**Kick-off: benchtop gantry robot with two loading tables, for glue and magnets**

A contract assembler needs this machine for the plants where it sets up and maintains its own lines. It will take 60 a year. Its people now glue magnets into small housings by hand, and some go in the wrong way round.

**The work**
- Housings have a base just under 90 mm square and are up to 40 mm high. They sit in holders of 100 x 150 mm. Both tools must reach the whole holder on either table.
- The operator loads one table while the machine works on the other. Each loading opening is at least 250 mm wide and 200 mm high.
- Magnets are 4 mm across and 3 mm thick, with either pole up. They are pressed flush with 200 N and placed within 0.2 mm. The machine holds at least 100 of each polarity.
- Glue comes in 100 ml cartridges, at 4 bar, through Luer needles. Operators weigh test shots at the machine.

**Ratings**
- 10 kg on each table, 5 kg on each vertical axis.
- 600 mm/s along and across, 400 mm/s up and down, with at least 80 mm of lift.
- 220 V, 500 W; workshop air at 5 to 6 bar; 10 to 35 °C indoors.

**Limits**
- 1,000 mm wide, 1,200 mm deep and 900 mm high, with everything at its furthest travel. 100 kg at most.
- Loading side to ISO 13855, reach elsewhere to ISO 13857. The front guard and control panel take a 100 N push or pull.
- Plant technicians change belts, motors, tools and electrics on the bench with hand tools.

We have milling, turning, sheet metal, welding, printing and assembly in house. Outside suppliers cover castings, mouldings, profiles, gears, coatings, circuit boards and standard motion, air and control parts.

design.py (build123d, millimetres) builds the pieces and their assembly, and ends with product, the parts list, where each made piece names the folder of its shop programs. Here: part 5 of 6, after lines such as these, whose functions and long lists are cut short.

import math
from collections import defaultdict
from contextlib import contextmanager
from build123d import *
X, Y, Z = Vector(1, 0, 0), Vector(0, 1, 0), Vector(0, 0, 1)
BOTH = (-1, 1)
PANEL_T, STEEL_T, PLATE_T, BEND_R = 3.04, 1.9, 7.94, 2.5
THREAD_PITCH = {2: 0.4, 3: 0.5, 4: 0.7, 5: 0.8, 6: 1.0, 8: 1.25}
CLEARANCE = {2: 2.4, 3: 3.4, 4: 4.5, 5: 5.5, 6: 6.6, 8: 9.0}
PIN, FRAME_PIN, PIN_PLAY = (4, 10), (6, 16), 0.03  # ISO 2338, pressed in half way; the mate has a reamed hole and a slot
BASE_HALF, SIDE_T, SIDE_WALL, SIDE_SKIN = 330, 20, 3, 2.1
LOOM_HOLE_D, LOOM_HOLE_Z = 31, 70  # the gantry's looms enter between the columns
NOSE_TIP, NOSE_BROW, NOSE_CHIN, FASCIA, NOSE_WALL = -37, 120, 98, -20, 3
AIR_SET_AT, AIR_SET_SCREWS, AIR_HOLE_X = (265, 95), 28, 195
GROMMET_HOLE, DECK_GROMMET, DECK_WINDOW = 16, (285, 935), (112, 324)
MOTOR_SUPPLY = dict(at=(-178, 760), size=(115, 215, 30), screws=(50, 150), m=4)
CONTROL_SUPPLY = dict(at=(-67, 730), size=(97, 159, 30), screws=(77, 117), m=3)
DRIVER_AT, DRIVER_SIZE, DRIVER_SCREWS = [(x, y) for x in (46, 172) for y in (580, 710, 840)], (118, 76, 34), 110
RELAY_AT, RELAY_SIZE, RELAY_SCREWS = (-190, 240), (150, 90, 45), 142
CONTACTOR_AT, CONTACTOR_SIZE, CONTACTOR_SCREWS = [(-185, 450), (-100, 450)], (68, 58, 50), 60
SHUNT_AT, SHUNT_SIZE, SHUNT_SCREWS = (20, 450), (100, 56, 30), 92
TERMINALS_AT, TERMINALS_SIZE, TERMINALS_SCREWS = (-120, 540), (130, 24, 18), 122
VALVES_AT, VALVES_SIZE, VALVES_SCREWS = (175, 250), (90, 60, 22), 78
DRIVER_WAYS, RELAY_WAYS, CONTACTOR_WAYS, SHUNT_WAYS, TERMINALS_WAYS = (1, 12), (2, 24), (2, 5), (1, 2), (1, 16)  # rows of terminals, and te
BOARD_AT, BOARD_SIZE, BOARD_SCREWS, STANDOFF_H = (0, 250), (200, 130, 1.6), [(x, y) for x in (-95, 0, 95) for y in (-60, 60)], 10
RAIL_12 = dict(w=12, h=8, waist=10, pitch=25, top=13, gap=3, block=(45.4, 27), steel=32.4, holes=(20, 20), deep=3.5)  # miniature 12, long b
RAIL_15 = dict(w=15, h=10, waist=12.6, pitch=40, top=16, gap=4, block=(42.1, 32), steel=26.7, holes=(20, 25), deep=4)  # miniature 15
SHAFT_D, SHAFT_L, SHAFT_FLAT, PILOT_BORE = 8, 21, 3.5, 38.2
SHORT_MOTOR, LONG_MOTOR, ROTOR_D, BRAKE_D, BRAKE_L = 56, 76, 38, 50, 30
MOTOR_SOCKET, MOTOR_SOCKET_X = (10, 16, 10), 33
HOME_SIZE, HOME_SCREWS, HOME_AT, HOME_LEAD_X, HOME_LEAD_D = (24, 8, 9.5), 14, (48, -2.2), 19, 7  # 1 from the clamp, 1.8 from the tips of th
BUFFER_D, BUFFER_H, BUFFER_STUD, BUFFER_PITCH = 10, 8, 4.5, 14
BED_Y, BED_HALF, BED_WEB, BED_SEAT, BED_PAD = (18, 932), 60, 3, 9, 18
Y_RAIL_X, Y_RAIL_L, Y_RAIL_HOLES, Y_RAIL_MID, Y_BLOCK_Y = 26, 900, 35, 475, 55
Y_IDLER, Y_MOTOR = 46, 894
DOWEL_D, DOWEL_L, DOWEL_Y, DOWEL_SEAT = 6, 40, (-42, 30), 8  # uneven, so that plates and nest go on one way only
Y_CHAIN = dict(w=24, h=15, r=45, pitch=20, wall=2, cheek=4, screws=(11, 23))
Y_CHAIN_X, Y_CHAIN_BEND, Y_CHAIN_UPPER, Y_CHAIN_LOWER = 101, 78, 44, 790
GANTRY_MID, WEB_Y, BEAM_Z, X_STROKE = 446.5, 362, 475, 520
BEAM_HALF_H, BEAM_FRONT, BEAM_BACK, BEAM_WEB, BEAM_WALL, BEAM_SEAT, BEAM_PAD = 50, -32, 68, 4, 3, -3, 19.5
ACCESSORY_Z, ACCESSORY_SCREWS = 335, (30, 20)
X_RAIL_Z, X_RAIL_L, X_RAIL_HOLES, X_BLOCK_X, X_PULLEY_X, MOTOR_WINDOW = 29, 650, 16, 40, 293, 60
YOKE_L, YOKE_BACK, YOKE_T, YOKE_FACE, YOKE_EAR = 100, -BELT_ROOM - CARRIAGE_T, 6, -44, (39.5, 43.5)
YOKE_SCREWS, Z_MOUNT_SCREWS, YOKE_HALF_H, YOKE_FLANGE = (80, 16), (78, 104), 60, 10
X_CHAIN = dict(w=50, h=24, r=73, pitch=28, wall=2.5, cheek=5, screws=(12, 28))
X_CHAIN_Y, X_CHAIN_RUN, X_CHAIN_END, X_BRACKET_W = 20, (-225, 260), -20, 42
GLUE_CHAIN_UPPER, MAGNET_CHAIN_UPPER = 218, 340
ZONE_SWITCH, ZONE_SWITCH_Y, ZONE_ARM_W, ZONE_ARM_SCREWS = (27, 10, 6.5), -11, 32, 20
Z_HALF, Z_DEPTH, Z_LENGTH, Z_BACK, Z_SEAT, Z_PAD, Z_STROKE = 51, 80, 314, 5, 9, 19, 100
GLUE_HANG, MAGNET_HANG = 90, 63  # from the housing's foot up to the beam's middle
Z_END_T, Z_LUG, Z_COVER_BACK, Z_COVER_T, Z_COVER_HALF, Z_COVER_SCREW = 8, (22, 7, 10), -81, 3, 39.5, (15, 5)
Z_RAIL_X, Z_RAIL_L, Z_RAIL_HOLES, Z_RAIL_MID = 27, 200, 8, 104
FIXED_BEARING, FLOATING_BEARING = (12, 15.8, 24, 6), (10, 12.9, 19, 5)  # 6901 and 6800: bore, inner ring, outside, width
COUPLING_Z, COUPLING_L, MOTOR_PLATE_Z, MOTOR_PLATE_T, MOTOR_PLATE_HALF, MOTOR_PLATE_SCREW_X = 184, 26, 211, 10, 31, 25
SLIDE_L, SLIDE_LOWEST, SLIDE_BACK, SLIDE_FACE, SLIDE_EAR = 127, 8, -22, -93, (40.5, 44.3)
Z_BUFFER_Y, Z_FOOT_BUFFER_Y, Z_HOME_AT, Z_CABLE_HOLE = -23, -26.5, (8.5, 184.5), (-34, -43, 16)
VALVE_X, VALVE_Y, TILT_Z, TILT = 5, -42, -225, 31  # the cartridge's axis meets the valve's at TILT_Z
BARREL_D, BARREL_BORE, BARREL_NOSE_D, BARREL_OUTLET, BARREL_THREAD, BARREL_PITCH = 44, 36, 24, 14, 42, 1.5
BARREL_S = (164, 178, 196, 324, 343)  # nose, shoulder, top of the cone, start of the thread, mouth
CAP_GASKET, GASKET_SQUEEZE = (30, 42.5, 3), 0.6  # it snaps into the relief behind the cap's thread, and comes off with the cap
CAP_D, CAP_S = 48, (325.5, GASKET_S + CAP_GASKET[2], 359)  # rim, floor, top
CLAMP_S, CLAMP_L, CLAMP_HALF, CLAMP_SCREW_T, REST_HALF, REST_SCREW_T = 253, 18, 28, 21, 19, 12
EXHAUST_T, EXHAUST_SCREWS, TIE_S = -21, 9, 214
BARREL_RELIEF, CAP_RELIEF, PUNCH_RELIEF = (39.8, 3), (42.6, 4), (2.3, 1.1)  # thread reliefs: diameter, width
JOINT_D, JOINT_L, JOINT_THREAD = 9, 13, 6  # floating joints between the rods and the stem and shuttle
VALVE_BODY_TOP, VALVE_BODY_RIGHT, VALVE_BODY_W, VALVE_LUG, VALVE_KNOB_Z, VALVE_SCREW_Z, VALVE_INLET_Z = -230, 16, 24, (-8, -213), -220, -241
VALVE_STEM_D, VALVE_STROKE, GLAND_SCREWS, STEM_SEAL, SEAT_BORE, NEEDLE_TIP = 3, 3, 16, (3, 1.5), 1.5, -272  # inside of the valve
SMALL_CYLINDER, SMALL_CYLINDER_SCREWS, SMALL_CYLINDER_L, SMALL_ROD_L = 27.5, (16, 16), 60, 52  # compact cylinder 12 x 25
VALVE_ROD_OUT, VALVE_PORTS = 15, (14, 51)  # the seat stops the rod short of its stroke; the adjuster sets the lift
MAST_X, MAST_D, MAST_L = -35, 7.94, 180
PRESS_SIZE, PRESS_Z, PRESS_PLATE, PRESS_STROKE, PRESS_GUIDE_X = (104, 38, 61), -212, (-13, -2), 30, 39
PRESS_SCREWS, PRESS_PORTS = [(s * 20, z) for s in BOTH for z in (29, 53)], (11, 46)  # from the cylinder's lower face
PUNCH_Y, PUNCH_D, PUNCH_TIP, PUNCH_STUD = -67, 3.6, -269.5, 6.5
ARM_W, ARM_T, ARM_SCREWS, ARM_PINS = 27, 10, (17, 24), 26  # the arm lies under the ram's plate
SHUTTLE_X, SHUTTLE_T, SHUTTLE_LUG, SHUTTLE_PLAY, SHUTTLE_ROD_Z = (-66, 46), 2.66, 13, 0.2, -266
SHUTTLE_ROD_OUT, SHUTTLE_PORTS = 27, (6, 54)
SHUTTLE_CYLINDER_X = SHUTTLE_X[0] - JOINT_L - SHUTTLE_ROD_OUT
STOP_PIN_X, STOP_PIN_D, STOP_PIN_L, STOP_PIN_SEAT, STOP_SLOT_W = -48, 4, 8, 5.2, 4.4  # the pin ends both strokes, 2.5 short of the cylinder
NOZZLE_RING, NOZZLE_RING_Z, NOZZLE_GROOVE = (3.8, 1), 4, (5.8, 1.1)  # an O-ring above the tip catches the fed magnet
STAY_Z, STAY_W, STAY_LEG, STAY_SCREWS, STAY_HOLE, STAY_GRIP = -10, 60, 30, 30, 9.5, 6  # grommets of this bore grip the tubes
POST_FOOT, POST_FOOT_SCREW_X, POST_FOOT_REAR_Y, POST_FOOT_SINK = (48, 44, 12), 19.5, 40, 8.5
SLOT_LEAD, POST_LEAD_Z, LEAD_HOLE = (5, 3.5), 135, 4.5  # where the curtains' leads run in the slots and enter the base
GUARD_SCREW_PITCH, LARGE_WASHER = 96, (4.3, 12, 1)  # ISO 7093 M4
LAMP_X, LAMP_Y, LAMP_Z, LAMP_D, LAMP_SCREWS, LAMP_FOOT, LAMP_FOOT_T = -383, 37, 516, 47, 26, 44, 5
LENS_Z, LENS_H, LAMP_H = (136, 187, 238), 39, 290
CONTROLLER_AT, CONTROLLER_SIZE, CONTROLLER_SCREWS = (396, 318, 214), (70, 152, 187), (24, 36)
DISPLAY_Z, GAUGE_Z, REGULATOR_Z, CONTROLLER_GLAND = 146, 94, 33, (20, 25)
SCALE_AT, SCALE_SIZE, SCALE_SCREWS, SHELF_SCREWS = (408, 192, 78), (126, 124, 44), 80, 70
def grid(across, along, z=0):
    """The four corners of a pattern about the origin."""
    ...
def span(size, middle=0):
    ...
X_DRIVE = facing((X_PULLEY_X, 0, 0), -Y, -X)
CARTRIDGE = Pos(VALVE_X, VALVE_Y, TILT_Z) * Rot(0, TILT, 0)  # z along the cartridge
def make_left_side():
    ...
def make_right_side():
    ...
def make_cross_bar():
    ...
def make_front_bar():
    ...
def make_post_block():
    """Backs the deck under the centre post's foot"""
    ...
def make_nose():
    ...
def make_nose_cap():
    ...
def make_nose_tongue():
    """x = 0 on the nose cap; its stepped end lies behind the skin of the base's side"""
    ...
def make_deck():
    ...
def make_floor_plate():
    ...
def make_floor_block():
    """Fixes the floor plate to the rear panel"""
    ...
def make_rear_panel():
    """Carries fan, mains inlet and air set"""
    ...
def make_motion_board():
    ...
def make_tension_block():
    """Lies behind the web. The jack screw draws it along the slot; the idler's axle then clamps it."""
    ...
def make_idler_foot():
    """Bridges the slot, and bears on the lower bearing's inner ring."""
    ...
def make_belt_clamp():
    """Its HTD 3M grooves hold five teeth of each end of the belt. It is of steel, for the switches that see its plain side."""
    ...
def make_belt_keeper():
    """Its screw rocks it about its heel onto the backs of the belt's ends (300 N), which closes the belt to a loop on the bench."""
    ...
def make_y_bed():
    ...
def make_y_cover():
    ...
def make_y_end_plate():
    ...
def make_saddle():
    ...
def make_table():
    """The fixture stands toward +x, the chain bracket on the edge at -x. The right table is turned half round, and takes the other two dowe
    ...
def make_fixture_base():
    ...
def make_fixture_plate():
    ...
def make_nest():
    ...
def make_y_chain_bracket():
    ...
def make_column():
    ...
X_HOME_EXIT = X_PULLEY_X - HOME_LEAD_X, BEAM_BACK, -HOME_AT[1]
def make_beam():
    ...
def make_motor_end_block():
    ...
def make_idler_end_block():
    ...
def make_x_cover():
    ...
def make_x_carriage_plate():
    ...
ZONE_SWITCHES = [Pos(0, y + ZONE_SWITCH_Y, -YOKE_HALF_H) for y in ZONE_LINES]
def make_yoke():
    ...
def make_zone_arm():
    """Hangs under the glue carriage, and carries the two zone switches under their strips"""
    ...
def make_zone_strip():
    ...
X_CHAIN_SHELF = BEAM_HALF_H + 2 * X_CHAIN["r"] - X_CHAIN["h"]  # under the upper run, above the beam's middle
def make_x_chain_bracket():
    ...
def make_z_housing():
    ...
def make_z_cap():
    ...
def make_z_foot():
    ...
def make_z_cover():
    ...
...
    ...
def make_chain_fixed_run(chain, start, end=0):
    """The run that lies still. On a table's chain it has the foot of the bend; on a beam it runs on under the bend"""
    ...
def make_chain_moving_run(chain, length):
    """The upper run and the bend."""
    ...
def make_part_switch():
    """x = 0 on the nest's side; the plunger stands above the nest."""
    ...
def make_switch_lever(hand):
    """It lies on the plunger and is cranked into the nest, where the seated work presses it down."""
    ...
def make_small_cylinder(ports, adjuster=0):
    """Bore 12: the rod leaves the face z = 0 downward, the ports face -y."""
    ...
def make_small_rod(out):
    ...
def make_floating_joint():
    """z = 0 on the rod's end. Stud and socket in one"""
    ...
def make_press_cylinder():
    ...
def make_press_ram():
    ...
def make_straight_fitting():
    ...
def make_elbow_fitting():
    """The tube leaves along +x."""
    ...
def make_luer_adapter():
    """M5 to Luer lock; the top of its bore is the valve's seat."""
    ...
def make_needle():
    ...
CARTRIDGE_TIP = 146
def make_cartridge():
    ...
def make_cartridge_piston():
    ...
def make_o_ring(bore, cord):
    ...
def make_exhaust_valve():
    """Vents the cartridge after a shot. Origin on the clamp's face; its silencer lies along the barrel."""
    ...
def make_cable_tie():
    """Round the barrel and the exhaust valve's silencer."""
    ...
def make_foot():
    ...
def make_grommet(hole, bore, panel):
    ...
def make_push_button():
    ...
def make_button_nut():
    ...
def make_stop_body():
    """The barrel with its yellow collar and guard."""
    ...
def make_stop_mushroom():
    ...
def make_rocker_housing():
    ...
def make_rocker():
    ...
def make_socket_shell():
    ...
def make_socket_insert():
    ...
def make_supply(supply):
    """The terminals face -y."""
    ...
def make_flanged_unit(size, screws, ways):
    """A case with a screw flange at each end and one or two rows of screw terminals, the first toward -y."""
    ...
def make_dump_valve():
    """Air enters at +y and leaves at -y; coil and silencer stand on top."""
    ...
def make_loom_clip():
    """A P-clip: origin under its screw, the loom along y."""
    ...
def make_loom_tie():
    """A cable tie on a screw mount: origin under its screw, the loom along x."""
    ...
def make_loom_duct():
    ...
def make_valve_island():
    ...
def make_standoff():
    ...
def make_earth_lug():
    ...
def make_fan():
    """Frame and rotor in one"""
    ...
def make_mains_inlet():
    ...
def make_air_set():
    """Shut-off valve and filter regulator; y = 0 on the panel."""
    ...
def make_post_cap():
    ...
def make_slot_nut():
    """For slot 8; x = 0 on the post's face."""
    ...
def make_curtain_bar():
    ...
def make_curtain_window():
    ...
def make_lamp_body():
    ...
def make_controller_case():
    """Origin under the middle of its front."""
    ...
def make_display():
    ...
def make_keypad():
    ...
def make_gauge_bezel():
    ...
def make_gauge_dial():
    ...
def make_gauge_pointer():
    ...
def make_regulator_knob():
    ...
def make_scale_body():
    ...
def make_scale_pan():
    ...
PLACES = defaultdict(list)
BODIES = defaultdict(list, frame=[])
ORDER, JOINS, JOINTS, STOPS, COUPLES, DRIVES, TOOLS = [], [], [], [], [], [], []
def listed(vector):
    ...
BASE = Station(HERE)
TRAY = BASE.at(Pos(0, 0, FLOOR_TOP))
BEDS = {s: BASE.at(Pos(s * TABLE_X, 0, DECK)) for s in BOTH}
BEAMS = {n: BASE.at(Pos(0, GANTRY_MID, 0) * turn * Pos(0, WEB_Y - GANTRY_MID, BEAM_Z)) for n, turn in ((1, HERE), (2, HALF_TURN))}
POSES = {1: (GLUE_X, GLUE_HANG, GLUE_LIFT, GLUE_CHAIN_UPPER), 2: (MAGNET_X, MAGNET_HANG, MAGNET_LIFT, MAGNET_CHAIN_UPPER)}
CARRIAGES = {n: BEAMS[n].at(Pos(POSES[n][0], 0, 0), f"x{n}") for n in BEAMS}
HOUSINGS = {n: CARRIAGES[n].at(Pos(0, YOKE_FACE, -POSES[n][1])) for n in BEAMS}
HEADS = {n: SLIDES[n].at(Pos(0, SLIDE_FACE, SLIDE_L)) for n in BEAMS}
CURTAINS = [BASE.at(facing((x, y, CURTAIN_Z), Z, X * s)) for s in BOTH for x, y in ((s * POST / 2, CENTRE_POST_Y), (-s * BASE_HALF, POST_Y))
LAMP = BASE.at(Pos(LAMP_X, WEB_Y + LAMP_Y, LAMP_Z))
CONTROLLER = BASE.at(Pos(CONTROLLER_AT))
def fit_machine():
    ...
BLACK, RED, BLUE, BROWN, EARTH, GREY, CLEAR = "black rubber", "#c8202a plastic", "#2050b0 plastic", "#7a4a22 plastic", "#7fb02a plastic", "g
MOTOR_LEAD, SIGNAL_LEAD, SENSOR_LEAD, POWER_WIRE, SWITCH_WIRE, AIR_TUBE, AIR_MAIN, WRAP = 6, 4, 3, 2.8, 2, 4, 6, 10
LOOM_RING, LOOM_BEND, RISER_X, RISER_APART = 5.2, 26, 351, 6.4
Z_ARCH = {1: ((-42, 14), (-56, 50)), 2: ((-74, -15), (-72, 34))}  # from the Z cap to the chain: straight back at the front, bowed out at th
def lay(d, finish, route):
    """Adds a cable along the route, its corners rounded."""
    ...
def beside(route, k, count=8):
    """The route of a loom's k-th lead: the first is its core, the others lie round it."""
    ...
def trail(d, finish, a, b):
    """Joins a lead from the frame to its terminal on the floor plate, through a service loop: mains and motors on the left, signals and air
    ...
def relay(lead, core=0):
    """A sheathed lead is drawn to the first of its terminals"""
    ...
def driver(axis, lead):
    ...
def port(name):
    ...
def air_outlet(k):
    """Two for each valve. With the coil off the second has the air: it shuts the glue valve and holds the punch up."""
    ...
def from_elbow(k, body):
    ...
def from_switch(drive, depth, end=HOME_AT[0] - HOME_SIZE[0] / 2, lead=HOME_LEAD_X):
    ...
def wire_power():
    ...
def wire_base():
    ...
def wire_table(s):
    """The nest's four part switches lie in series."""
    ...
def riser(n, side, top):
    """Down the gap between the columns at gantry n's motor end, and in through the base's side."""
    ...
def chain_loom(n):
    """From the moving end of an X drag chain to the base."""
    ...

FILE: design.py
def wire_gantry(n):
    beam, housing, loom, down = BEAMS[n], HOUSINGS[n], chain_loom(n), riser(n, -1, -110)
    socket = (-X_PULLEY_X - MOTOR_SOCKET_X, BEAM_WEB + LONG_MOTOR - 5)
    trail(MOTOR_LEAD, BLACK, beam.route((*socket, -MOTOR_SOCKET[1] / 2), (*socket, -40)) + down, driver(f"x{n}", "motor"))
    across = from_switch(BEAMS[3 - n].at(X_DRIVE), BEAM_BACK + 11) + beam.route((-X_HOME_EXIT[0], 88, -40), (8 - RISER_X, 82, -40))
    trail(SENSOR_LEAD, GREY, across + beside(down[::-1], 8)[::-1], port(f"x{3 - n} home"))
    (u, v, _), top, level = Z_CABLE_HOLE, Z_LENGTH + Z_END_T + 21, POSES[n][1] + X_CHAIN_SHELF + X_CHAIN["h"] / 2
    arch = housing.route((*Z_ARCH[n][0], top), (*Z_ARCH[n][1], level + 40), (-52, X_CHAIN_Y - YOKE_FACE, level), bend=LOOM_BEND)
    flange = MOTOR_PLATE_Z + MOTOR_PLATE_T
    (x, z), groove = Z_HOME_AT, -Z_BACK - 2
    home = [(x, -13.5, z + HOME_SIZE[0] / 2), (x, -13.5, z + 16.5), (x, groove, z + 22.5), (x, groove, flange + 25), (u - 4, -12, flange + 40), (u - 4, v + 2, flange + 65), (u - 4, v + 2, top - 5)]
    for k, (d, inside, end) in enumerate(((MOTOR_LEAD, [(u, v - 3.5, flange + SHORT_MOTOR), (u, v - 3.5, top)], driver(f"z{n}", "motor")),
                                          (SIGNAL_LEAD, [(u + 3, v + 3, flange + SHORT_MOTOR + BRAKE_L - 6), (u + 3, v + 3, top + 4)], port(f"z{n} brake")),
                                          (SENSOR_LEAD, home, port(f"z{n} home")))):
        trail(d, BLACK, housing.route(*inside, bend=3.2 * d) + beside((arch + loom)[::-1], k)[::-1], end)


def wire_glue_head():
    head, housing = HEADS[1], HOUSINGS[1]
    tilted, level, aside = head.at(CARTRIDGE), GLUE_HANG + X_CHAIN_SHELF + X_CHAIN["h"] / 2, -Z_HALF - 11
    mast = head.route((MAST_X + 8, -40, MAST_L - 50), (MAST_X + 2, -44, MAST_L - 4), (MAST_X - 9, -4, MAST_L - 4), (MAST_X - 11, -2, MAST_L - 70), bend=20)
    mast += housing.route((aside, SLIDE_FACE, level - 110), (aside, 0, level - 110), (aside, X_CHAIN_Y - YOKE_FACE, level - 4), bend=22)  # the sag takes up Z1's stroke
    loom = (mast + chain_loom(1))[::-1]
    for k, switch in enumerate(ZONE_SWITCHES):
        x, y, z, over = Z_HALF + 4 + SENSOR_LEAD * k, switch.position.Y, switch.position.Z + 3, YOKE_HALF_H + 16 + SENSOR_LEAD * k
        behind = CARRIAGES[1].route((ZONE_SWITCH[0] / 2, y, z), (x, y, z), (x, YOKE_FACE - 14, z), (x, YOKE_FACE + 6, over), (aside, YOKE_FACE + 6, over))
        trail(SENSOR_LEAD, BLACK, behind + beside(loom, 7 + k)[::-1][6:], relay(f"y{k + 1} zone"))
    drop = head.route((-30, -26, 80), (-23, -36, 20), (-9, -62, -70), bend=40)
    for k, bypass in enumerate(([(-8, -65, -100)], [])):
        trail(AIR_TUBE, BLACK, from_elbow(k, head.body) + head.route(*bypass) + drop[::-1] + beside(loom, 4 + k)[::-1], air_outlet(k))
    sag = head.route((-24, -32, 100), (-3, -26, 63), (41, -26, 47), (97, -24, 60), (147, -20, 88), (189, -16, 110), bend=40)
    back = head.route((160, 8, 86), (125, -20, 66), (99, -36, 40), (88, -42, 6), (76, -48, -40), bend=40)
    inlet = tilted.at(Pos(EXHAUST_T + 7, -CLAMP_HALF - 11, CLAMP_S - 74)).route((-18, 25, -22), (0, 0, -22), (0, 0, 4))
    arc = CONTROLLER.route((*CONTROLLER_GLAND, CONTROLLER_SIZE[2] + 6), (*CONTROLLER_GLAND, CONTROLLER_SIZE[2] + 60), bend=40)
    arc += BEAMS[1].route((400, -17, 27), (364, -14, 57), (322, -14, 70), (270, -15, 76), (228, -17, 63), bend=40)
    along = BEAMS[1].route((200, -17, BEAM_HALF_H + 3), (X_CHAIN_RUN[0] - 22, -10, BEAM_HALF_H + 3), (X_CHAIN_RUN[0] - 22, X_CHAIN_Y - 5, BEAM_HALF_H + 12))
    lay(AIR_TUBE, CLEAR, arc + along + beside(loom, 6)[5:] + sag + head.route((212, -16, 121), (208, 10, 117)) + back + inlet)
    outlet = tilted.at(Pos(EXHAUST_T + 6, -CLAMP_HALF - 10, CLAMP_S)).route((0, 0, 4), (0, 0, 38))
    lay(AIR_TUBE, CLEAR, outlet + head.route((122, -52, 54), (150, -30, 84), (188, -22, 116)) + tilted.route((0, 0, CAP_S[2] + 37), (0, 0, CAP_S[2] + 10)))
    lay(AIR_TUBE, CLEAR, tilted.route((0, 0, CARTRIDGE_TIP - 10), (0, 0, 85)) + head.route((52, VALVE_Y, VALVE_INLET_Z), (VALVE_BODY_RIGHT + 10, VALVE_Y, VALVE_INLET_Z)))
    for wrapped in (drop, mast[3::-1] + sag, back, arc):
        lay(WRAP, BLACK, wrapped)  # spiral wrap

def wire_magnet_head():
    head, level = HEADS[2], MAGNET_HANG + X_CHAIN_SHELF + X_CHAIN["h"] / 2
    bow = HOUSINGS[2].route((-45, X_CHAIN_Y - YOKE_FACE, level), (-66, 18, level + 32), bend=LOOM_BEND)
    bow += head.route((-123, 68, 41), (-186, 28, -4), (-232, -12, -64), (-232, -52, -160), (-185, -85, -185), bend=50)
    loom = chain_loom(2)[::-1] + bow
    ends = [from_elbow(2, head.body) + head.route((-15, -89, -158)), from_elbow(3, head.body) + head.route((-10, -89, -131)), from_elbow(4, head.body), from_elbow(5, head.body)]
    for k, (end, outlet) in enumerate(zip(ends, (3, 2, 4, 5))):  # punch up and down, shuttle in and out
        trail(AIR_TUBE, BLACK, end + beside(loom, 3 + k)[::-1], air_outlet(outlet))
    reeds = {"punch": (-30, PRESS_BACK + 3, PRESS_Z + PRESS_SIZE[2]), "shuttle": (SHUTTLE_CYLINDER_X - 24, PUNCH_Y, SHUTTLE_ROD_Z + SMALL_CYLINDER / 2)}
    for k, (name, (x, y, z)) in enumerate(reeds.items()):
        trail(SENSOR_LEAD, BLACK, head.route((x, y, z), (x, y, z + 24)) + beside(loom, 7 + k)[::-1], port(f"{name} reeds"))


def wire_accessories():
    lead = LAMP.route((0, 0, 0), (0, 0, -18), (0, 40, -18), (-LAMP_X - RISER_X - 5, 40, -60))
    trail(SIGNAL_LEAD, BLACK, lead + beside(riser(1, -1, -110)[::-1], 4)[::-1], port("stack light"))
    island, (_, w, h) = TRAY.at(Pos(*VALVES_AT)), VALVES_SIZE
    for k, (d, finish, end) in enumerate(((SIGNAL_LEAD, GREY, port("dispenser")), (AIR_TUBE, BLUE, island.route((0, -w / 2 - 14, h / 2), (0, -w / 2 - 60, h / 2))))):
        under = CONTROLLER.route((-18, GANTRY_MID - CONTROLLER_AT[1] + 8 * k, 0), (-18, GANTRY_MID - CONTROLLER_AT[1] + 8 * k, -20))
        trail(d, finish, under + beside(riser(2, -1, -330)[::-1], 4 + k)[::-1], end)


def wire_machine():
    wire_power()
    wire_base()
    for s in BOTH:
        wire_table(s)
    for n in BEAMS:
        wire_gantry(n)
    wire_glue_head()
    wire_magnet_head()
    wire_accessories()


# ======== List of pieces

ALUMINIUM, EXTRUSION, SHEET, STEEL = "aluminium 6061-T6", "aluminium 6063-T6", "aluminium 5052-H32", "steel DC01"
SATIN, BARE = "anodised aluminium", "aluminium"
Y_STEPPER = "hybrid stepper motor NEMA 23, 56 long, 3 A, 1.2 N m, with plug socket"
X_STEPPER = "hybrid stepper motor NEMA 23, 76 long, 3 A, 1.9 N m, with plug socket"
Z_STEPPER = "hybrid stepper motor NEMA 23, 56 long, 3 A, 1.2 N m, with 24 V spring brake 1 N m"
IDLER = "toothed idler pulley HTD 3M, 20 teeth, 15 mm belt, bored to order for two sealed ball bearings 695"
BALL_SCREW = "ball screw and nut 16 x 16, thread 160 long, 7.1 kN"
SMALL_CHAIN, LARGE_CHAIN = "drag chain 10 x 15, R38, with end brackets", "drag chain 18 x 40, R60, with end brackets"
VALVE_CYLINDER = "compact air cylinder 12 x 25 with stroke adjuster, inside thread M3"
SHUTTLE_CYLINDER = "compact air cylinder 12 x 25 with two reed switches, inside thread M3"
PRESS_CYLINDER = "guided air cylinder 25 x 30 with two reed switches"
GLUE = "glue cartridge 100 ml with piston and M5 outlet insert, filled"
PUSH_BUTTON = "stainless push button switch, 19 mm, momentary, 1 NO, 24 V"
STOP_BUTTON = "emergency stop button 22 mm, 30 mm head, short body, with guard, twist release, 2 NC"
MAINS_SWITCH = "red lit mains rocker switch KCD4, 2-pole, 16 A, 250 V, for a 3 mm panel"
SOCKET = "D-sub socket, 9 pins, solder cups"
CURTAIN = "slim safety light curtain 24 V, 240 mm field, emitter or receiver"
STACK_LIGHT = "LED stack light 24 V 3 W, three tiers, on a folding foot"
DISPENSER = "time and pressure dispense controller 24 V, 0.01 to 99.99 s, 0.1 to 7 bar"
SCALE = "battery bench scale 500 g x 0.01 g"
PART_SWITCH = "subminiature microswitch with formed lever, 24 V 0.1 A"
SCREW_STANDARDS = {"Cap screw": "ISO4762", "Button screw": "ISO7380", "Set screw": "ISO4026"}


def made(name, material, finish=SATIN, **more):
    return {name: {"folder": name.lower().replace(" ", "_"), "material": material, "finish": finish, **more}}


def bought(what, material, finish, grams, **more):
    return {"bought": what, "material": material, "finish": finish, "grams": grams, **more}


def thread(male, d, spot, way, length, pitch=None):
    return {"male": male, "d": d, "pitch": pitch or THREAD_PITCH[d], "from": listed(spot), "to": listed(Vector(spot) + way * length)}


def holes(m, spots, way, depth):
    return [thread(False, m, p, way, depth) for p in spots]


def small_cylinder_threads(ports):
    return holes(4, grid(*SMALL_CYLINDER_SCREWS), Z, 8) + holes(5, [(0, -SMALL_CYLINDER / 2, z) for z in ports], Y, 5)


PIECES = {
    **made("Left side", EXTRUSION),
    **made("Right side", EXTRUSION),
    **made("Front bar", ALUMINIUM, BARE),
    **made("Cross bar", ALUMINIUM, BARE),
    **made("Post block", ALUMINIUM, BARE),
    **made("Deck", SHEET),
    **made("Nose", EXTRUSION),
    **made("Nose cap", SHEET),
    **made("Nose tongue", ALUMINIUM, BARE),
    **made("Floor plate", SHEET, BARE),
    **made("Floor block", ALUMINIUM, BARE),
    **made("Rear panel", SHEET),
    **made("Motion board", "FR4", "green plastic"),
    **made("Tension block", ALUMINIUM, BARE),
    **made("Idler foot", "stainless steel 303", "stainless steel"),
    **made("Belt clamp", "mild steel S235", "zinc steel"),
    **made("Belt keeper", ALUMINIUM, BARE),
    **made("Y bed", EXTRUSION),
    **made("Y cover", EXTRUSION),
    **made("Y end plate", ALUMINIUM),
    **made("Saddle", EXTRUSION),
    **made("Table", ALUMINIUM),
    **made("Fixture base", "phenolic laminate", "#25282a plastic"),
    **made("Fixture plate", "phenolic laminate", "#25282a plastic"),
    **made("Nest", "PA6", "#f0e2b0 plastic"),
    **made("Y chain bracket", STEEL, "black paint"),
    **made("Column", EXTRUSION),
    **made("Beam", EXTRUSION),
    **made("Motor end block", ALUMINIUM),
    **made("Idler end block", ALUMINIUM),
    **made("X cover", EXTRUSION),
    **made("X carriage plate", ALUMINIUM),
    **made("Yoke", EXTRUSION),
    **made("Zone arm", SHEET, BARE),
    **made("Zone strip", STEEL, "zinc steel"),
    **made("X chain bracket", STEEL, "black paint"),
    **made("Z housing", EXTRUSION),
    **made("Z cap", ALUMINIUM),
    **made("Z foot", ALUMINIUM),
    **made("Z cover", EXTRUSION),
    **made("Z motor plate", ALUMINIUM, BARE),
    **made("Bearing housing", ALUMINIUM, BARE),
    **made("Bearing retainer", STEEL, "zinc steel"),
    **made("Z slide", EXTRUSION),
    **made("Nut bracket", ALUMINIUM, BARE),
    **made("Home switch pad", ALUMINIUM, BARE),
    **made("Head plate", ALUMINIUM),
    **made("Tool plate", ALUMINIUM),
    **made("Barrel clamp", ALUMINIUM),
    **made("Barrel rest", ALUMINIUM),
    **made("Barrel", ALUMINIUM, "polished aluminium", threads=[thread(True, BARREL_THREAD, (0, 0, BARREL_S[4] - BARREL_S[0]), -Z, BARREL_S[4] - BARREL_S[3] - BARREL_RELIEF[1], BARREL_PITCH)]),
    **made("Barrel cap", ALUMINIUM, "polished aluminium", threads=[thread(False, BARREL_THREAD, (0, 0, 0), Z, CAP_S[1] - CAP_S[0] - CAP_RELIEF[1], BARREL_PITCH)]),
    **made("Valve frame", ALUMINIUM),
    **made("Valve body", ALUMINIUM),
    **made("Valve gland", "stainless steel 304", "stainless steel"),
    **made("Valve stem", "stainless steel 303", "stainless steel", threads=[thread(True, 3, (0, 0, stem_profile()[0][1]), -Z, STEM_THREAD)]),
    **made("Loom mast", "stainless steel 303", "stainless steel"),
    **made("Magnet plate", ALUMINIUM),
    **made("Feeder", ALUMINIUM),
    **made("Feeder lid", ALUMINIUM),
    **made("Shuttle", "brass C260", "brass"),
    **made("Nozzle", "stainless steel 303", "stainless steel"),
    **made("Punch", "stainless steel 316", "stainless steel", threads=[thread(True, 3, (0, 0, 0), Z, PUNCH_STUD)]),
    **made("Punch arm", ALUMINIUM, BARE, threads=[thread(False, 3, (0, 0, 0), Z, ARM_T)]),
    **made("Shuttle bracket", "stainless steel 304", "stainless steel"),
    **made("Tube stay", "stainless steel 304", "stainless steel"),
    **made("Magnet tube", "acrylic", "clear"),
    **made("Side post", EXTRUSION, "aluminium"),
    **made("Centre post", EXTRUSION, "aluminium"),
    **made("Post foot", ALUMINIUM),
    **made("Lamp bracket", EXTRUSION),
    **made("Controller bracket", STEEL, "zinc steel"),
    **made("Pendant holder", STEEL, "white paint"),
    **made("Scale shelf", STEEL, "black paint"),
    **made("Guard pane", "PC", "clear"),
    **made("Centre guard spacer", ALUMINIUM),
    **made("Side guard spacer", ALUMINIUM),
    "Y rail": bought("profile rail miniature 12, 900 long", "bearing steel", "ground steel", 585),
    "Z rail": bought("profile rail miniature 12, 200 long", "bearing steel", "ground steel", 130),
    "X rail": bought("profile rail miniature 15, 650 long", "bearing steel", "ground steel", 689),
    "Guide block 12": bought("profile rail carriage miniature 12, long (MGN12H), 3.72 kN", "bearing steel", "ground steel", 54, threads=holes(3, grid(*RAIL_12["holes"], RAIL_12["top"]), -Z, RAIL_12["deep"])),
    "Guide block 15": bought("profile rail carriage miniature 15, standard (MGN15C), 4.61 kN", "bearing steel", "ground steel", 59, threads=holes(3, grid(*RAIL_15["holes"], RAIL_15["top"]), -Z, RAIL_15["deep"])),
    "Y motor": bought(Y_STEPPER, "laminated steel", "black paint", 520),
    "Y motor shaft": bought(Y_STEPPER, "steel", "ground steel", 180),
    "X motor": bought(X_STEPPER, "laminated steel", "black paint", 760),
    "X motor shaft": bought(X_STEPPER, "steel", "ground steel", 290),
    "Z motor": bought(Z_STEPPER, "laminated steel", "black paint", 830),
    "Z motor shaft": bought(Z_STEPPER, "steel", "ground steel", 180),
    "Drive pulley": bought("timing pulley HTD 3M, 20 teeth, 15 mm belt, bore 8", "aluminium 6061", "aluminium", 10, threads=holes(4, [(SHAFT_D / 2, 0, 0)], X, 4.5)),
    "Idler pulley": bought(IDLER, "aluminium 6061", "aluminium", 7),
    "Idler bearings": bought(IDLER, "bearing steel", "ground steel", 8),
    "Y belt": bought("timing belt HTD 3M, 3 mm pitch, 15 wide, 1756 long", "rubber", "black rubber", 68, flexible=True),
    "X belt": bought("timing belt HTD 3M, 3 mm pitch, 15 wide, 1232 long", "rubber", "black rubber", 48, flexible=True),
    "Home switch": bought("inductive home switch, flat, 24 V NPN", "PBT", "black plastic", 8),
    "Mute switch": bought("inductive proximity switch, flat, 24 V PNP", "PBT", "black plastic", 8),
    "Zone switch": bought("inductive proximity switch, flat, top sensing, range 3 mm, 24 V PNP", "PBT", "black plastic", 8),
    "Buffer": bought("urethane buffer 10 x 8 with stud M3", "rubber", "black rubber", 1, threads=[thread(True, 3, (0, 0, 0), -Z, BUFFER_STUD)]),
    "Ball screw": bought(BALL_SCREW, "bearing steel", "bright steel", 280, threads=[thread(True, 12, (0, 0, LOCK_NUT_Z - 1), Z, 12, 1)]),
    "Ball nut": bought(BALL_SCREW, "bearing steel", "grey steel", 228),
    "Lock nut": bought("bearing lock nut M12 x 1, 17 across flats", "steel", "blackened steel", 8, threads=[thread(False, 12, (0, 0, 0), Z, 9.5, 1)]),
    "Coupling": bought("flexible clamp coupling 25 x 26, bores 8 and 10", "aluminium", "aluminium", 28),
    "Fixed bearing inner ring": {"bought": "BEARING 6901"},
    "Fixed bearing outer ring": {"bought": "BEARING 6901"},
    "Floating bearing inner ring": {"bought": "BEARING 6800"},
    "Floating bearing outer ring": {"bought": "BEARING 6800"},
    "Dowel": {"bought": f"ISO2338 {DOWEL_D}x{DOWEL_L}"},
    "Stop pin": {"bought": f"ISO2338 {STOP_PIN_D}x{STOP_PIN_L}"},
    "Locating pin": {"bought": f"ISO2338 {PIN[0]}x{PIN[1]}"},
    "Frame pin": {"bought": f"ISO2338 {FRAME_PIN[0]}x{FRAME_PIN[1]}"},
    "Nylon nut M3": {"bought": "ISO10511 M3"},
    "Nylon nut M4": {"bought": "ISO10511 M4"},
    "Clinch nut": {"bought": "CLINCH M4"},
    "Y drag chain fixed run": bought(SMALL_CHAIN, "PA6", "black plastic", 170),
    "Y drag chain moving run": bought(SMALL_CHAIN, "PA6", "black plastic", 30),
    "X drag chain fixed run": bought(LARGE_CHAIN, "PA6", "black plastic", 220),
    "Glue drag chain moving run": bought(LARGE_CHAIN, "PA6", "black plastic", 170),
    "Magnet drag chain moving run": bought(LARGE_CHAIN, "PA6", "black plastic", 225),
    "Part switch": bought(PART_SWITCH, "PBT", "black plastic", 2.5),
    "Left switch lever": bought(PART_SWITCH, "stainless steel", "stainless steel", 0.5),
    "Right switch lever": bought(PART_SWITCH, "stainless steel", "stainless steel", 0.5),
    "Valve cylinder": bought(VALVE_CYLINDER, "aluminium", "aluminium", 105, threads=small_cylinder_threads(VALVE_PORTS)),
    "Valve cylinder rod": bought(VALVE_CYLINDER, "stainless steel", "stainless steel", 11, threads=holes(3, [(0, 0, -VALVE_ROD_OUT)], Z, 8)),
    "Shuttle cylinder": bought(SHUTTLE_CYLINDER, "aluminium", "aluminium", 95, threads=small_cylinder_threads(SHUTTLE_PORTS)),
    "Shuttle cylinder rod": bought(SHUTTLE_CYLINDER, "stainless steel", "stainless steel", 11, threads=holes(3, [(0, 0, -SHUTTLE_ROD_OUT)], Z, 8)),
    "Press cylinder": bought(PRESS_CYLINDER, "aluminium", "aluminium", 520, threads=holes(5, [(0, -PRESS_SIZE[1] / 2, z) for z in PRESS_PORTS], Y, 5)),
    "Press cylinder ram": bought(PRESS_CYLINDER, "steel", "dark grey paint", 330, threads=holes(4, grid(*ARM_SCREWS, PRESS_PLATE[0]), Z, 8)),
    "Floating joint": bought("floating joint for air cylinders, M3, 0.5 mm offset and 5 degrees", "stainless steel", "stainless steel", 5,
                             threads=[thread(True, 3, (0, 0, 0), Z, JOINT_THREAD), thread(False, 3, (0, 0, -JOINT_L), Z, JOINT_THREAD + 1)]),
    "Straight fitting": bought("push-in fitting M5, 4 mm tube, straight, mini, 10 bar", "brass", "nickel", 5, threads=[thread(True, 5, (0, 0, 0), -Z, 4)]),
    "Elbow fitting": bought("push-in elbow with flow restrictor M5, 4 mm tube, 10 bar", "PBT", "black plastic", 7, threads=[thread(True, 5, (0, 0, 0), -Z, 4)]),
    "Luer adapter": bought("Luer lock adapter, male, M5, with sealing ring", "stainless steel", "stainless steel", 2, threads=[thread(True, 5, (0, 0, 0), Z, 4)]),
    "Needle": bought("dispensing needle 18 G with Luer hub", "stainless steel", "stainless steel", 1.5),
    "Stem seal": {"bought": "ORING 3x1.5", "material": "rubber FKM"},
    "Nozzle ring": {"bought": "ORING 3.8x1", "material": "rubber FKM"},
    "Cap gasket": bought("flat sealing ring 30 x 42.5 x 3", "rubber NBR", "black rubber", 2.7),
    "Glue cartridge": bought(GLUE, "PP", "white plastic", 130, threads=holes(5, [(0, 0, CARTRIDGE_TIP)], Z, 6)),
    "Glue cartridge piston": bought(GLUE, "HDPE", "white plastic", 4),
    "Exhaust valve": bought("quick exhaust valve with silencer, 4 mm push-in ports", "aluminium", "polished aluminium", 90),
    "Barrel thumb screw": bought("knurled thumb screw M5 x 12, head 21", "stainless steel", "stainless steel", 19, threads=[thread(True, 5, (0, 0, 0), -Z, 12)]),
    "Valve knob": bought("knurled knob with stud M4 x 18, head 22", "PA6", "black plastic", 7, threads=[thread(True, 4, (0, 0, 0), -Z, 18)]),
    "Cable tie": bought("nylon cable tie, 3.6 wide, black", "PA6", "black plastic", 1),
    "Loom bush": bought("nylon snap-in cable bush for a 31 mm hole, 20 mm wall", "PA6", "black plastic", 3),
    "Side lead bush": bought("nylon snap-in cable bush for a 6.6 mm hole, 20 mm wall", "PA6", "black plastic", 0.35),
    "Home lead bush": bought("nylon snap-in cable bush for a 7 mm hole, walls to 3 mm", "PA6", "black plastic", 0.1),
    "Web lead bush": bought("nylon snap-in cable bush for a 7 mm hole, 4 mm wall", "PA6", "black plastic", 0.1),
    "Z cap bush": bought("nylon snap-in cable bush for a 16 mm hole, 8 mm wall", "PA6", "black plastic", 0.5),
    "Deck lead bush": bought("nylon snap-in cable bush for a 4.5 mm hole, 15 mm wall", "PA6", "black plastic", 0.15),
    "Foot": bought("rubber foot with stud 30 x 15, M8 x 20, 40 kg", "rubber", "black rubber", 30, threads=[thread(True, 8, (0, 0, 0), Z, 20)]),
    "Grommet": bought("rubber grommet for a 16 mm hole, 16 x 12, 3 mm panel", "rubber", "black rubber", 1.2),
    "Tube grommet": bought("rubber grommet for a 9.5 mm hole, 9.5 x 6, 2 mm panel", "rubber", "black rubber", 0.5),
    "Loom clip": bought("nylon P-clip 30 mm, band 12 wide, M4", "PA6", "black plastic", 2.5),
    "Loom tie": bought("nylon cable tie 3.6 wide on a stand-off screw mount, M3", "PA6", "black plastic", 1),
    "Loom duct": bought("wiring duct 40 x 25 without its lid, 430 long", "PVC", "grey plastic", 63),
    "Push button": bought(PUSH_BUTTON, "stainless steel 304", "stainless steel", 25, threads=[thread(True, 19, (0, 0, 0), -Z, 16, 1)]),
    "Push button nut": bought(PUSH_BUTTON, "brass", "nickel", 4, threads=[thread(False, 19, (0, 0, -NOSE_WALL), -Z, 3, 1)]),
    "Emergency stop body": bought(STOP_BUTTON, "PA6", "#e8a825 plastic", 30, threads=[thread(True, 22, (0, 0, 0), -Z, 14, 1)]),
    "Emergency stop mushroom": bought(STOP_BUTTON, "PA6", "#d8202a plastic", 8),
    "Emergency stop nut": bought(STOP_BUTTON, "PA6", "black plastic", 1, threads=[thread(False, 22, (0, 0, 0), Z, 4, 1)]),
    "Mains switch housing": bought(MAINS_SWITCH, "PA6", "black plastic", 11),
    "Mains switch rocker": bought(MAINS_SWITCH, "PC", "#a01020 plastic", 4),
    "Pendant socket shell": bought(SOCKET, "steel", "nickel", 5),
    "Pendant socket insert": bought(SOCKET, "PBT", "#1c3f7a plastic", 2),
    "Motor supply": bought("switching power supply, 220 V to 48 V 7.3 A, 350 W (LRS-350-48)", "aluminium", "aluminium", 760, threads=holes(4, grid(*MOTOR_SUPPLY["screws"]), Z, 4)),
    "Control supply": bought("switching power supply, 220 V to 24 V 6.5 A, 150 W, with four M3 at 117 x 77 in its base", "aluminium", "aluminium", 480, threads=holes(3, grid(*CONTROL_SUPPLY["screws"]), Z, 4)),
    "Stepper driver": bought("microstepping stepper driver, 20 to 80 V, 4.2 A", "aluminium", "black paint", 280),
    "Safety relay": bought("configurable safety relay 24 V, 48 terminals: stop, two curtains with muting, monitored reset, delayed and instant outputs 2 A", "PC", "yellow plastic", 420),
    "Contactor": bought("mini contactor, 3 poles 9 A 230 V, mirror contact, coil 24 V DC 3 W with suppressor", "PA6", "grey plastic", 225),
    "Shunt regulator": bought("shunt regulator for a 48 V motor rail, clamps at 53 V, with 50 W resistor", "aluminium", "black paint", 170),
    "Dump valve": bought("pneumatic solenoid dump valve 3/2, normally exhausting, 24 V DC, with 6 mm fittings and silencer", "aluminium", "aluminium", 180),
    "Terminal strip": bought("terminal strip, two bridged banks of 8 ways, 15 A", "PA6", "grey plastic", 70),
    "Valve island": bought("manifold with three pneumatic solenoid valves 5/2, the third with two coils, 24 V DC, with fittings and silencers", "aluminium", "aluminium", 600),
    "Standoff": bought("hexagon standoff M3 x 10, male and female", "brass", "brass", 2, threads=[thread(True, 3, (0, 0, 0), -Z, 4), thread(False, 3, (0, 0, STANDOFF_H), -Z, 6)]),
    "Earth lug": bought("bare ring terminal 2.5 mm2, M4", "copper", "tin", 1.2),
    "Fan": bought("axial fan 80 x 80 x 25, 24 V 2 W, 64 m3/h", "PBT", "black plastic", 74),
    "Mains inlet": bought("mains inlet IEC 60320 C14 with line filter and fuse T5A, screw flange", "PA6", "black plastic", 45),
    "Air set": bought("air filter regulator with shut-off valve and gauge, 6 mm tube, 10 bar", "aluminium", "grey paint", 220, threads=holes(4, [(x, 0, 0) for x in span(AIR_SET_SCREWS)], Y, 8)),
    "Post cap": bought("end cap for profile 30 x 30", "PA6", "black plastic", 4),
    "Slot nut": bought("sliding T-slot nut M4 for profile 30, slot 8", "mild steel", "zinc steel", 5, threads=holes(4, [(-0.6, 0, 0)], -X, 4.6)),
    "Large washer": bought("large washer ISO7093 M4, 12 x 1, stainless", "stainless steel", "stainless steel", 0.77),
    "Light curtain bar": bought(CURTAIN, "aluminium", "light grey paint", 140),
    "Light curtain window": bought(CURTAIN, "acrylic", "black plastic", 3),
    "Stack light body": bought(STACK_LIGHT, "ABS", "white plastic", 260),
    "Stack light green lens": bought(STACK_LIGHT, "PC", "#0a8a2a plastic", 19),
    "Stack light amber lens": bought(STACK_LIGHT, "PC", "#e07818 plastic", 19),
    "Stack light red lens": bought(STACK_LIGHT, "PC", "#a00c24 plastic", 19),
    "Controller case": bought(DISPENSER, "steel", "stainless steel", 1500, threads=holes(4, [(x, CONTROLLER_SIZE[1], ACCESSORY_Z - CONTROLLER_AT[2] + z) for x, z, _ in grid(*CONTROLLER_SCREWS)], -Y, 8)),
    "Controller display": bought(DISPENSER, "PC", "black plastic", 30),
    "Controller keypad": bought(DISPENSER, "PC", "#2878d0 plastic", 0.2),
    "Controller gauge bezel": bought(DISPENSER, "steel", "chrome", 50),
    "Controller gauge dial": bought(DISPENSER, "aluminium", "white paint", 3),
    "Controller gauge pointer": bought(DISPENSER, "aluminium", "black paint", 0.2),
    "Controller lock ring": bought(DISPENSER, "ABS", "#e83850 plastic", 5),
    "Controller knob": bought(DISPENSER, "ABS", "black plastic", 14),
    "Scale body": bought(SCALE, "ABS", "black plastic", 380, threads=holes(4, grid(SCALE_SCREWS, SCALE_SCREWS), Z, 10)),
    "Scale pan": bought(SCALE, "stainless steel", "stainless steel", 95),
}


def copies(piece, name):
    return [place * piece for place in PLACES[name]]


if __name__ == "__main__":
    fit_machine()
    wire_machine()
    assembly = Compound(children=[
        *copies(make_left_side(), "Left side"),  # Left side
        *copies(make_right_side(), "Right side"),  # Right side
        *copies(make_front_bar(), "Front bar"),  # Front bar
        *copies(make_cross_bar(), "Cross bar"),  # Cross bar
        *copies(make_post_block(), "Post block"),  # Post block
        *copies(make_deck(), "Deck"),  # Deck
        *copies(make_nose(), "Nose"),  # Nose
        *copies(make_nose_cap(), "Nose cap"),  # Nose cap
        *copies(make_nose_tongue(), "Nose tongue"),  # Nose tongue
        *copies(make_floor_plate(), "Floor plate"),  # Floor plate
        *copies(make_floor_block(), "Floor block"),  # Floor block
        *copies(make_rear_panel(), "Rear panel"),  # Rear panel
        *copies(make_motion_board(), "Motion board"),  # Motion board
        *copies(make_tension_block(), "Tension block"),  # Tension block
        *copies(make_idler_foot(), "Idler foot"),  # Idler foot
        *copies(make_belt_clamp(), "Belt clamp"),  # Belt clamp
        *copies(make_belt_keeper(), "Belt keeper"),  # Belt keeper
        *copies(make_y_bed(), "Y bed"),  # Y bed
        *copies(make_y_cover(), "Y cover"),  # Y cover
        *copies(make_y_end_plate(), "Y end plate"),  # Y end plate
        *copies(make_saddle(), "Saddle"),  # Saddle
        *copies(make_table(), "Table"),  # Table
        *copies(make_fixture_base(), "Fixture base"),  # Fixture base
        *copies(make_fixture_plate(), "Fixture plate"),  # Fixture plate
        *copies(make_nest(), "Nest"),  # Nest
        *copies(make_y_chain_bracket(), "Y chain bracket"),  # Y chain bracket
        *copies(make_column(), "Column"),  # Column
        *copies(make_beam(), "Beam"),  # Beam
        *copies(make_motor_end_block(), "Motor end block"),  # Motor end block
        *copies(make_idler_end_block(), "Idler end block"),  # Idler end block
        *copies(make_x_cover(), "X cover"),  # X cover
        *copies(make_x_carriage_plate(), "X carriage plate"),  # X carriage plate
        *copies(make_yoke(), "Yoke"),  # Yoke
        *copies(make_zone_arm(), "Zone arm"),  # Zone arm
        *copies(make_zone_strip(), "Zone strip"),  # Zone strip
        *copies(make_x_chain_bracket(), "X chain bracket"),  # X chain bracket
        *copies(make_z_housing(), "Z housing"),  # Z housing
        *copies(make_z_cap(), "Z cap"),  # Z cap
        *copies(make_z_foot(), "Z foot"),  # Z foot
        *copies(make_z_cover(), "Z cover"),  # Z cover
        *copies(make_z_motor_plate(), "Z motor plate"),  # Z motor plate
        *copies(make_bearing_housing(), "Bearing housing"),  # Bearing housing
        *copies(make_bearing_retainer(), "Bearing retainer"),  # Bearing retainer
        *copies(make_z_slide(), "Z slide"),  # Z slide
        *copies(make_nut_bracket(), "Nut bracket"),  # Nut bracket
        *copies(make_home_switch_pad(), "Home switch pad"),  # Home switch pad
        *copies(make_head_plate(), "Head plate"),  # Head plate
        *copies(make_tool_plate(), "Tool plate"),  # Tool plate
        *copies(make_barrel_clamp(), "Barrel clamp"),  # Barrel clamp
        *copies(make_barrel_rest(), "Barrel rest"),  # Barrel rest
        *copies(make_barrel(), "Barrel"),  # Barrel
        *copies(make_barrel_cap(), "Barrel cap"),  # Barrel cap
        *copies(make_valve_frame(), "Valve frame"),  # Valve frame
        *copies(make_valve_body(), "Valve body"),  # Valve body
        *copies(make_valve_gland(), "Valve gland"),  # Valve gland
        *copies(make_valve_stem(), "Valve stem"),  # Valve stem
        *copies(make_loom_mast(), "Loom mast"),  # Loom mast
        *copies(make_magnet_plate(), "Magnet plate"),  # Magnet plate
        *copies(make_feeder(), "Feeder"),  # Feeder
        *copies(make_feeder_lid(), "Feeder lid"),  # Feeder lid
        *copies(make_shuttle(), "Shuttle"),  # Shuttle
        *copies(make_nozzle(), "Nozzle"),  # Nozzle
        *copies(make_punch(), "Punch"),  # Punch
        *copies(make_punch_arm(), "Punch arm"),  # Punch arm
        *copies(make_shuttle_bracket(), "Shuttle bracket"),  # Shuttle bracket
        *copies(make_tube_stay(), "Tube stay"),  # Tube stay
        *copies(make_magnet_tube(), "Magnet tube"),  # Magnet tube
        *copies(make_side_post(), "Side post"),  # Side post
        *copies(make_centre_post(), "Centre post"),  # Centre post
        *copies(make_post_foot(), "Post foot"),  # Post foot
        *copies(make_lamp_bracket(), "Lamp bracket"),  # Lamp bracket
        *copies(make_controller_bracket(), "Controller bracket"),  # Controller bracket
        *copies(make_pendant_holder(), "Pendant holder"),  # Pendant holder
        *copies(make_scale_shelf(), "Scale shelf"),  # Scale shelf
        *copies(make_guard_pane(), "Guard pane"),  # Guard pane
        *copies(make_centre_guard_spacer(), "Centre guard spacer"),  # Centre guard spacer
        *copies(make_side_guard_spacer(), "Side guard spacer"),  # Side guard spacer
        *copies(make_rail(RAIL_12, Y_RAIL_L, Y_RAIL_HOLES), "Y rail"),  # Y rail
        *copies(make_rail(RAIL_12, Z_RAIL_L, Z_RAIL_HOLES), "Z rail"),  # Z rail
        *copies(make_rail(RAIL_15, X_RAIL_L, X_RAIL_HOLES), "X rail"),  # X rail
        *copies(make_guide_block(RAIL_12), "Guide block 12"),  # Guide block 12
        *copies(make_guide_block(RAIL_15), "Guide block 15"),  # Guide block 15
        *copies(make_stepper(SHORT_MOTOR), "Y motor"),  # Y motor
        *copies(make_stepper_shaft(SHORT_MOTOR), "Y motor shaft"),  # Y motor shaft
        *copies(make_stepper(LONG_MOTOR), "X motor"),  # X motor
        *copies(make_stepper_shaft(LONG_MOTOR), "X motor shaft"),  # X motor shaft
        *copies(make_stepper(SHORT_MOTOR, BRAKE_L), "Z motor"),  # Z motor
        *copies(make_stepper_shaft(SHORT_MOTOR), "Z motor shaft"),  # Z motor shaft
        *copies(make_drive_pulley(), "Drive pulley"),  # Drive pulley
        *copies(make_idler_pulley(), "Idler pulley"),  # Idler pulley
        *copies(make_idler_bearings(), "Idler bearings"),  # Idler bearings
        *copies(make_belt(Y_MOTOR - Y_IDLER), "Y belt"),  # Y belt
        *copies(make_belt(2 * X_PULLEY_X), "X belt"),  # X belt
        *copies(make_home_switch(), "Home switch"),  # Home switch
        *copies(make_home_switch(), "Mute switch"),  # Mute switch
        *copies(make_zone_switch(), "Zone switch"),  # Zone switch
        *copies(make_buffer(), "Buffer"),  # Buffer
        *copies(make_ball_screw(), "Ball screw"),  # Ball screw
        *copies(make_ball_nut(), "Ball nut"),  # Ball nut
        *copies(make_lock_nut(), "Lock nut"),  # Lock nut
        *copies(make_coupling(), "Coupling"),  # Coupling
        *copies(make_ring(*FIXED_BEARING[:2], FIXED_BEARING[3]), "Fixed bearing inner ring"),  # Fixed bearing inner ring
        *copies(make_ring(FIXED_BEARING[1] + 0.5, *FIXED_BEARING[2:]), "Fixed bearing outer ring"),  # Fixed bearing outer ring
        *copies(make_ring(*FLOATING_BEARING[:2], FLOATING_BEARING[3]), "Floating bearing inner ring"),  # Floating bearing inner ring
        *copies(make_ring(FLOATING_BEARING[1] + 0.4, *FLOATING_BEARING[2:]), "Floating bearing outer ring"),  # Floating bearing outer ring
        *copies(make_dowel(DOWEL_D, DOWEL_L), "Dowel"),  # Dowel
        *copies(make_dowel(STOP_PIN_D, STOP_PIN_L), "Stop pin"),  # Stop pin
        *copies(make_dowel(*PIN), "Locating pin"),  # Locating pin
        *copies(make_dowel(*FRAME_PIN), "Frame pin"),  # Frame pin
        *copies(make_nylon_nut(3), "Nylon nut M3"),  # Nylon nut M3
        *copies(make_nylon_nut(4), "Nylon nut M4"),  # Nylon nut M4
        *copies(make_clinch_nut(), "Clinch nut"),  # Clinch nut

        *copies(make_chain_fixed_run(Y_CHAIN, -Y_CHAIN_LOWER), "Y drag chain fixed run"),  # Y drag chain fixed run
        *copies(make_chain_moving_run(Y_CHAIN, Y_CHAIN_UPPER), "Y drag chain moving run"),  # Y drag chain moving run
        *copies(make_chain_fixed_run(X_CHAIN, *X_CHAIN_RUN), "X drag chain fixed run"),  # X drag chain fixed run
        *copies(make_chain_moving_run(X_CHAIN, GLUE_CHAIN_UPPER), "Glue drag chain moving run"),  # Glue drag chain moving run
        *copies(make_chain_moving_run(X_CHAIN, MAGNET_CHAIN_UPPER), "Magnet drag chain moving run"),  # Magnet drag chain moving run
        *copies(make_part_switch(), "Part switch"),  # Part switch
        *copies(make_switch_lever(-1), "Left switch lever"),  # Left switch lever
        *copies(make_switch_lever(1), "Right switch lever"),  # Right switch lever
        *copies(make_small_cylinder(VALVE_PORTS, 16), "Valve cylinder"),  # Valve cylinder
        *copies(make_small_rod(VALVE_ROD_OUT), "Valve cylinder rod"),  # Valve cylinder rod
        *copies(make_small_cylinder(SHUTTLE_PORTS), "Shuttle cylinder"),  # Shuttle cylinder
        *copies(make_small_rod(SHUTTLE_ROD_OUT), "Shuttle cylinder rod"),  # Shuttle cylinder rod
        *copies(make_press_cylinder(), "Press cylinder"),  # Press cylinder
        *copies(make_press_ram(), "Press cylinder ram"),  # Press cylinder ram
        *copies(make_floating_joint(), "Floating joint"),  # Floating joint
        *copies(make_straight_fitting(), "Straight fitting"),  # Straight fitting
        *copies(make_elbow_fitting(), "Elbow fitting"),  # Elbow fitting
        *copies(make_luer_adapter(), "Luer adapter"),  # Luer adapter
        *copies(make_needle(), "Needle"),  # Needle
        *copies(make_o_ring(*STEM_SEAL), "Stem seal"),  # Stem seal
        *copies(make_o_ring(*NOZZLE_RING), "Nozzle ring"),  # Nozzle ring
        *copies(make_ring(*CAP_GASKET), "Cap gasket"),  # Cap gasket
        *copies(make_cartridge(), "Glue cartridge"),  # Glue cartridge
        *copies(make_cartridge_piston(), "Glue cartridge piston"),  # Glue cartridge piston
        *copies(make_exhaust_valve(), "Exhaust valve"),  # Exhaust valve
        *copies(make_thumb_screw(5, 12, 21, 10), "Barrel thumb screw"),  # Barrel thumb screw
        *copies(make_thumb_screw(4, 18, 22, 14), "Valve knob"),  # Valve knob
        *copies(make_cable_tie(), "Cable tie"),  # Cable tie
        *copies(make_bush(LOOM_HOLE_D, 1.2, SIDE_T), "Loom bush"),  # Loom bush
        *copies(make_bush(CLEARANCE[6], 0.7, SIDE_T), "Side lead bush"),  # Side lead bush
        *copies(make_bush(HOME_LEAD_D, 0.8, BED_WEB), "Home lead bush"),  # Home lead bush
        *copies(make_bush(HOME_LEAD_D, 0.8, BEAM_WEB), "Web lead bush"),  # Web lead bush
        *copies(make_bush(Z_CABLE_HOLE[2], 0.9, Z_END_T), "Z cap bush"),  # Z cap bush
        *copies(make_bush(LEAD_HOLE, 0.6, POST_FOOT[2] + PANEL_T), "Deck lead bush"),  # Deck lead bush
        *copies(make_foot(), "Foot"),  # Foot
        *copies(make_grommet(GROMMET_HOLE, 11, PANEL_T), "Grommet"),  # Grommet
        *copies(make_grommet(STAY_HOLE, STAY_GRIP, STEEL_T), "Tube grommet"),  # Tube grommet
        *copies(make_loom_clip(), "Loom clip"),  # Loom clip
        *copies(make_loom_tie(), "Loom tie"),  # Loom tie
        *copies(make_loom_duct(), "Loom duct"),  # Loom duct
        *copies(make_push_button(), "Push button"),  # Push button
        *copies(make_button_nut(), "Push button nut"),  # Push button nut
        *copies(make_stop_body(), "Emergency stop body"),  # Emergency stop body
        *copies(make_stop_mushroom(), "Emergency stop mushroom"),  # Emergency stop mushroom
        *copies(make_ring(22, 27, 4), "Emergency stop nut"),  # Emergency stop nut
        *copies(make_rocker_housing(), "Mains switch housing"),  # Mains switch housing
        *copies(make_rocker(), "Mains switch rocker"),  # Mains switch rocker
        *copies(make_socket_shell(), "Pendant socket shell"),  # Pendant socket shell
        *copies(make_socket_insert(), "Pendant socket insert"),  # Pendant socket insert
        *copies(make_supply(MOTOR_SUPPLY), "Motor supply"),  # Motor supply
        *copies(make_supply(CONTROL_SUPPLY), "Control supply"),  # Control supply
        *copies(make_flanged_unit(DRIVER_SIZE, DRIVER_SCREWS, DRIVER_WAYS), "Stepper driver"),  # Stepper driver
        *copies(make_flanged_unit(RELAY_SIZE, RELAY_SCREWS, RELAY_WAYS), "Safety relay"),  # Safety relay
        *copies(make_flanged_unit(CONTACTOR_SIZE, CONTACTOR_SCREWS, CONTACTOR_WAYS), "Contactor"),  # Contactor
        *copies(make_flanged_unit(SHUNT_SIZE, SHUNT_SCREWS, SHUNT_WAYS), "Shunt regulator"),  # Shunt regulator
        *copies(make_dump_valve(), "Dump valve"),  # Dump valve
        *copies(make_flanged_unit(TERMINALS_SIZE, TERMINALS_SCREWS, TERMINALS_WAYS), "Terminal strip"),  # Terminal strip
        *copies(make_valve_island(), "Valve island"),  # Valve island
        *copies(make_standoff(), "Standoff"),  # Standoff
        *copies(make_earth_lug(), "Earth lug"),  # Earth lug
        *copies(make_fan(), "Fan"),  # Fan
        *copies(make_mains_inlet(), "Mains inlet"),  # Mains inlet
        *copies(make_air_set(), "Air set"),  # Air set
        *copies(make_post_cap(), "Post cap"),  # Post cap
        *copies(make_slot_nut(), "Slot nut"),  # Slot nut
        *copies(make_ring(*LARGE_WASHER), "Large washer"),  # Large washer
        *copies(make_curtain_bar(), "Light curtain bar"),  # Light curtain bar
        *copies(make_curtain_window(), "Light curtain window"),  # Light curtain window
        *copies(make_lamp_body(), "Stack light body"),  # Stack light body
        *copies(make_ring(LAMP_D - 6, LAMP_D, LENS_H), "Stack light green lens"),  # Stack light green lens
        *copies(make_ring(LAMP_D - 6, LAMP_D, LENS_H), "Stack light amber lens"),  # Stack light amber lens
        *copies(make_ring(LAMP_D - 6, LAMP_D, LENS_H), "Stack light red lens"),  # Stack light red lens
        *copies(make_controller_case(), "Controller case"),  # Controller case
        *copies(make_display(), "Controller display"),  # Controller display
        *copies(make_keypad(), "Controller keypad"),  # Controller keypad
        *copies(make_gauge_bezel(), "Controller gauge bezel"),  # Controller gauge bezel
        *copies(make_gauge_dial(), "Controller gauge dial"),  # Controller gauge dial
        *copies(make_gauge_pointer(), "Controller gauge pointer"),  # Controller gauge pointer
        *copies(make_ring(28, 41, 7), "Controller lock ring"),  # Controller lock ring
        *copies(make_regulator_knob(), "Controller knob"),  # Controller knob
        *copies(make_scale_body(), "Scale body"),  # Scale body
        *copies(make_scale_pan(), "Scale pan"),  # Scale pan
        *copies(make_button_screw(3, 5), "Button screw M3x5"),  # Button screw M3x5
        *copies(make_button_screw(3, 6), "Button screw M3x6"),  # Button screw M3x6
        *copies(make_button_screw(3, 8), "Button screw M3x8"),  # Button screw M3x8
        *copies(make_button_screw(3, 16), "Button screw M3x16"),  # Button screw M3x16
        *copies(make_button_screw(4, 6), "Button screw M4x6"),  # Button screw M4x6
        *copies(make_button_screw(4, 10), "Button screw M4x10"),  # Button screw M4x10
        *copies(make_button_screw(4, 12), "Button screw M4x12"),  # Button screw M4x12
        *copies(make_button_screw(4, 20), "Button screw M4x20"),  # Button screw M4x20
        *copies(make_button_screw(4, 25), "Button screw M4x25"),  # Button screw M4x25
        *copies(make_button_screw(4, 35), "Button screw M4x35"),  # Button screw M4x35
        *copies(make_button_screw(5, 30), "Button screw M5x30"),  # Button screw M5x30
        *copies(make_cap_screw(2, 12), "Cap screw M2x12"),  # Cap screw M2x12
        *copies(make_cap_screw(3, 6), "Cap screw M3x6"),  # Cap screw M3x6
        *copies(make_cap_screw(3, 8), "Cap screw M3x8"),  # Cap screw M3x8
        *copies(make_cap_screw(3, 10), "Cap screw M3x10"),  # Cap screw M3x10
        *copies(make_cap_screw(3, 12), "Cap screw M3x12"),  # Cap screw M3x12
        *copies(make_cap_screw(3, 14), "Cap screw M3x14"),  # Cap screw M3x14
        *copies(make_cap_screw(3, 20), "Cap screw M3x20"),  # Cap screw M3x20
        *copies(make_cap_screw(3, 25), "Cap screw M3x25"),  # Cap screw M3x25
        *copies(make_cap_screw(3, 30), "Cap screw M3x30"),  # Cap screw M3x30
        *copies(make_cap_screw(4, 10), "Cap screw M4x10"),  # Cap screw M4x10
        *copies(make_cap_screw(4, 12), "Cap screw M4x12"),  # Cap screw M4x12
        *copies(make_cap_screw(4, 14), "Cap screw M4x14"),  # Cap screw M4x14
        *copies(make_cap_screw(4, 16), "Cap screw M4x16"),  # Cap screw M4x16
        *copies(make_cap_screw(4, 20), "Cap screw M4x20"),  # Cap screw M4x20
        *copies(make_cap_screw(4, 40), "Cap screw M4x40"),  # Cap screw M4x40
        *copies(make_cap_screw(5, 12), "Cap screw M5x12"),  # Cap screw M5x12
        *copies(make_cap_screw(5, 20), "Cap screw M5x20"),  # Cap screw M5x20
        *copies(make_cap_screw(5, 25), "Cap screw M5x25"),  # Cap screw M5x25
        *copies(make_cap_screw(5, 50), "Cap screw M5x50"),  # Cap screw M5x50
        *copies(make_cap_screw(6, 16), "Cap screw M6x16"),  # Cap screw M6x16
        *copies(make_cap_screw(6, 30), "Cap screw M6x30"),  # Cap screw M6x30
        *copies(make_cap_screw(8, 20), "Cap screw M8x20"),  # Cap screw M8x20
        *copies(make_cap_screw(8, 80), "Cap screw M8x80"),  # Cap screw M8x80
        *copies(make_set_screw(4, 4), "Set screw M4x4"),  # Set screw M4x4
    ])
    screws = {name: {"bought": name.replace(kind, standard), "finish": "stainless steel"} for name in PLACES for kind, standard in SCREW_STANDARDS.items() if name.startswith(kind)}
    product = {
        "name": "Benchtop twin-table gantry robot for glue dispensing and magnet fitting",
        "yearly": 60,
        "pieces": {**PIECES, **screws},
        "bodies": dict(BODIES),
        # Pins (m6 in H7, on a shoulder), the floating bearings (k5) and the clinch nuts are drawn at their nominal sizes
        # Screws on the moving bodies, the pulleys' set screws, the lock nuts, the valve stem and the punch have thread locker
        "joins": JOINS,
        # The motor axes' ranges run from buffer to buffer; the controller's limits lie 2 mm inside them
        # Buttons, rocker, knobs and switch plungers move inside their bought units, and have no joints here
        "joints": JOINTS,
        "stops": STOPS,
        "couples": COUPLES,
        "drives": DRIVES,
        "tools": TOOLS,
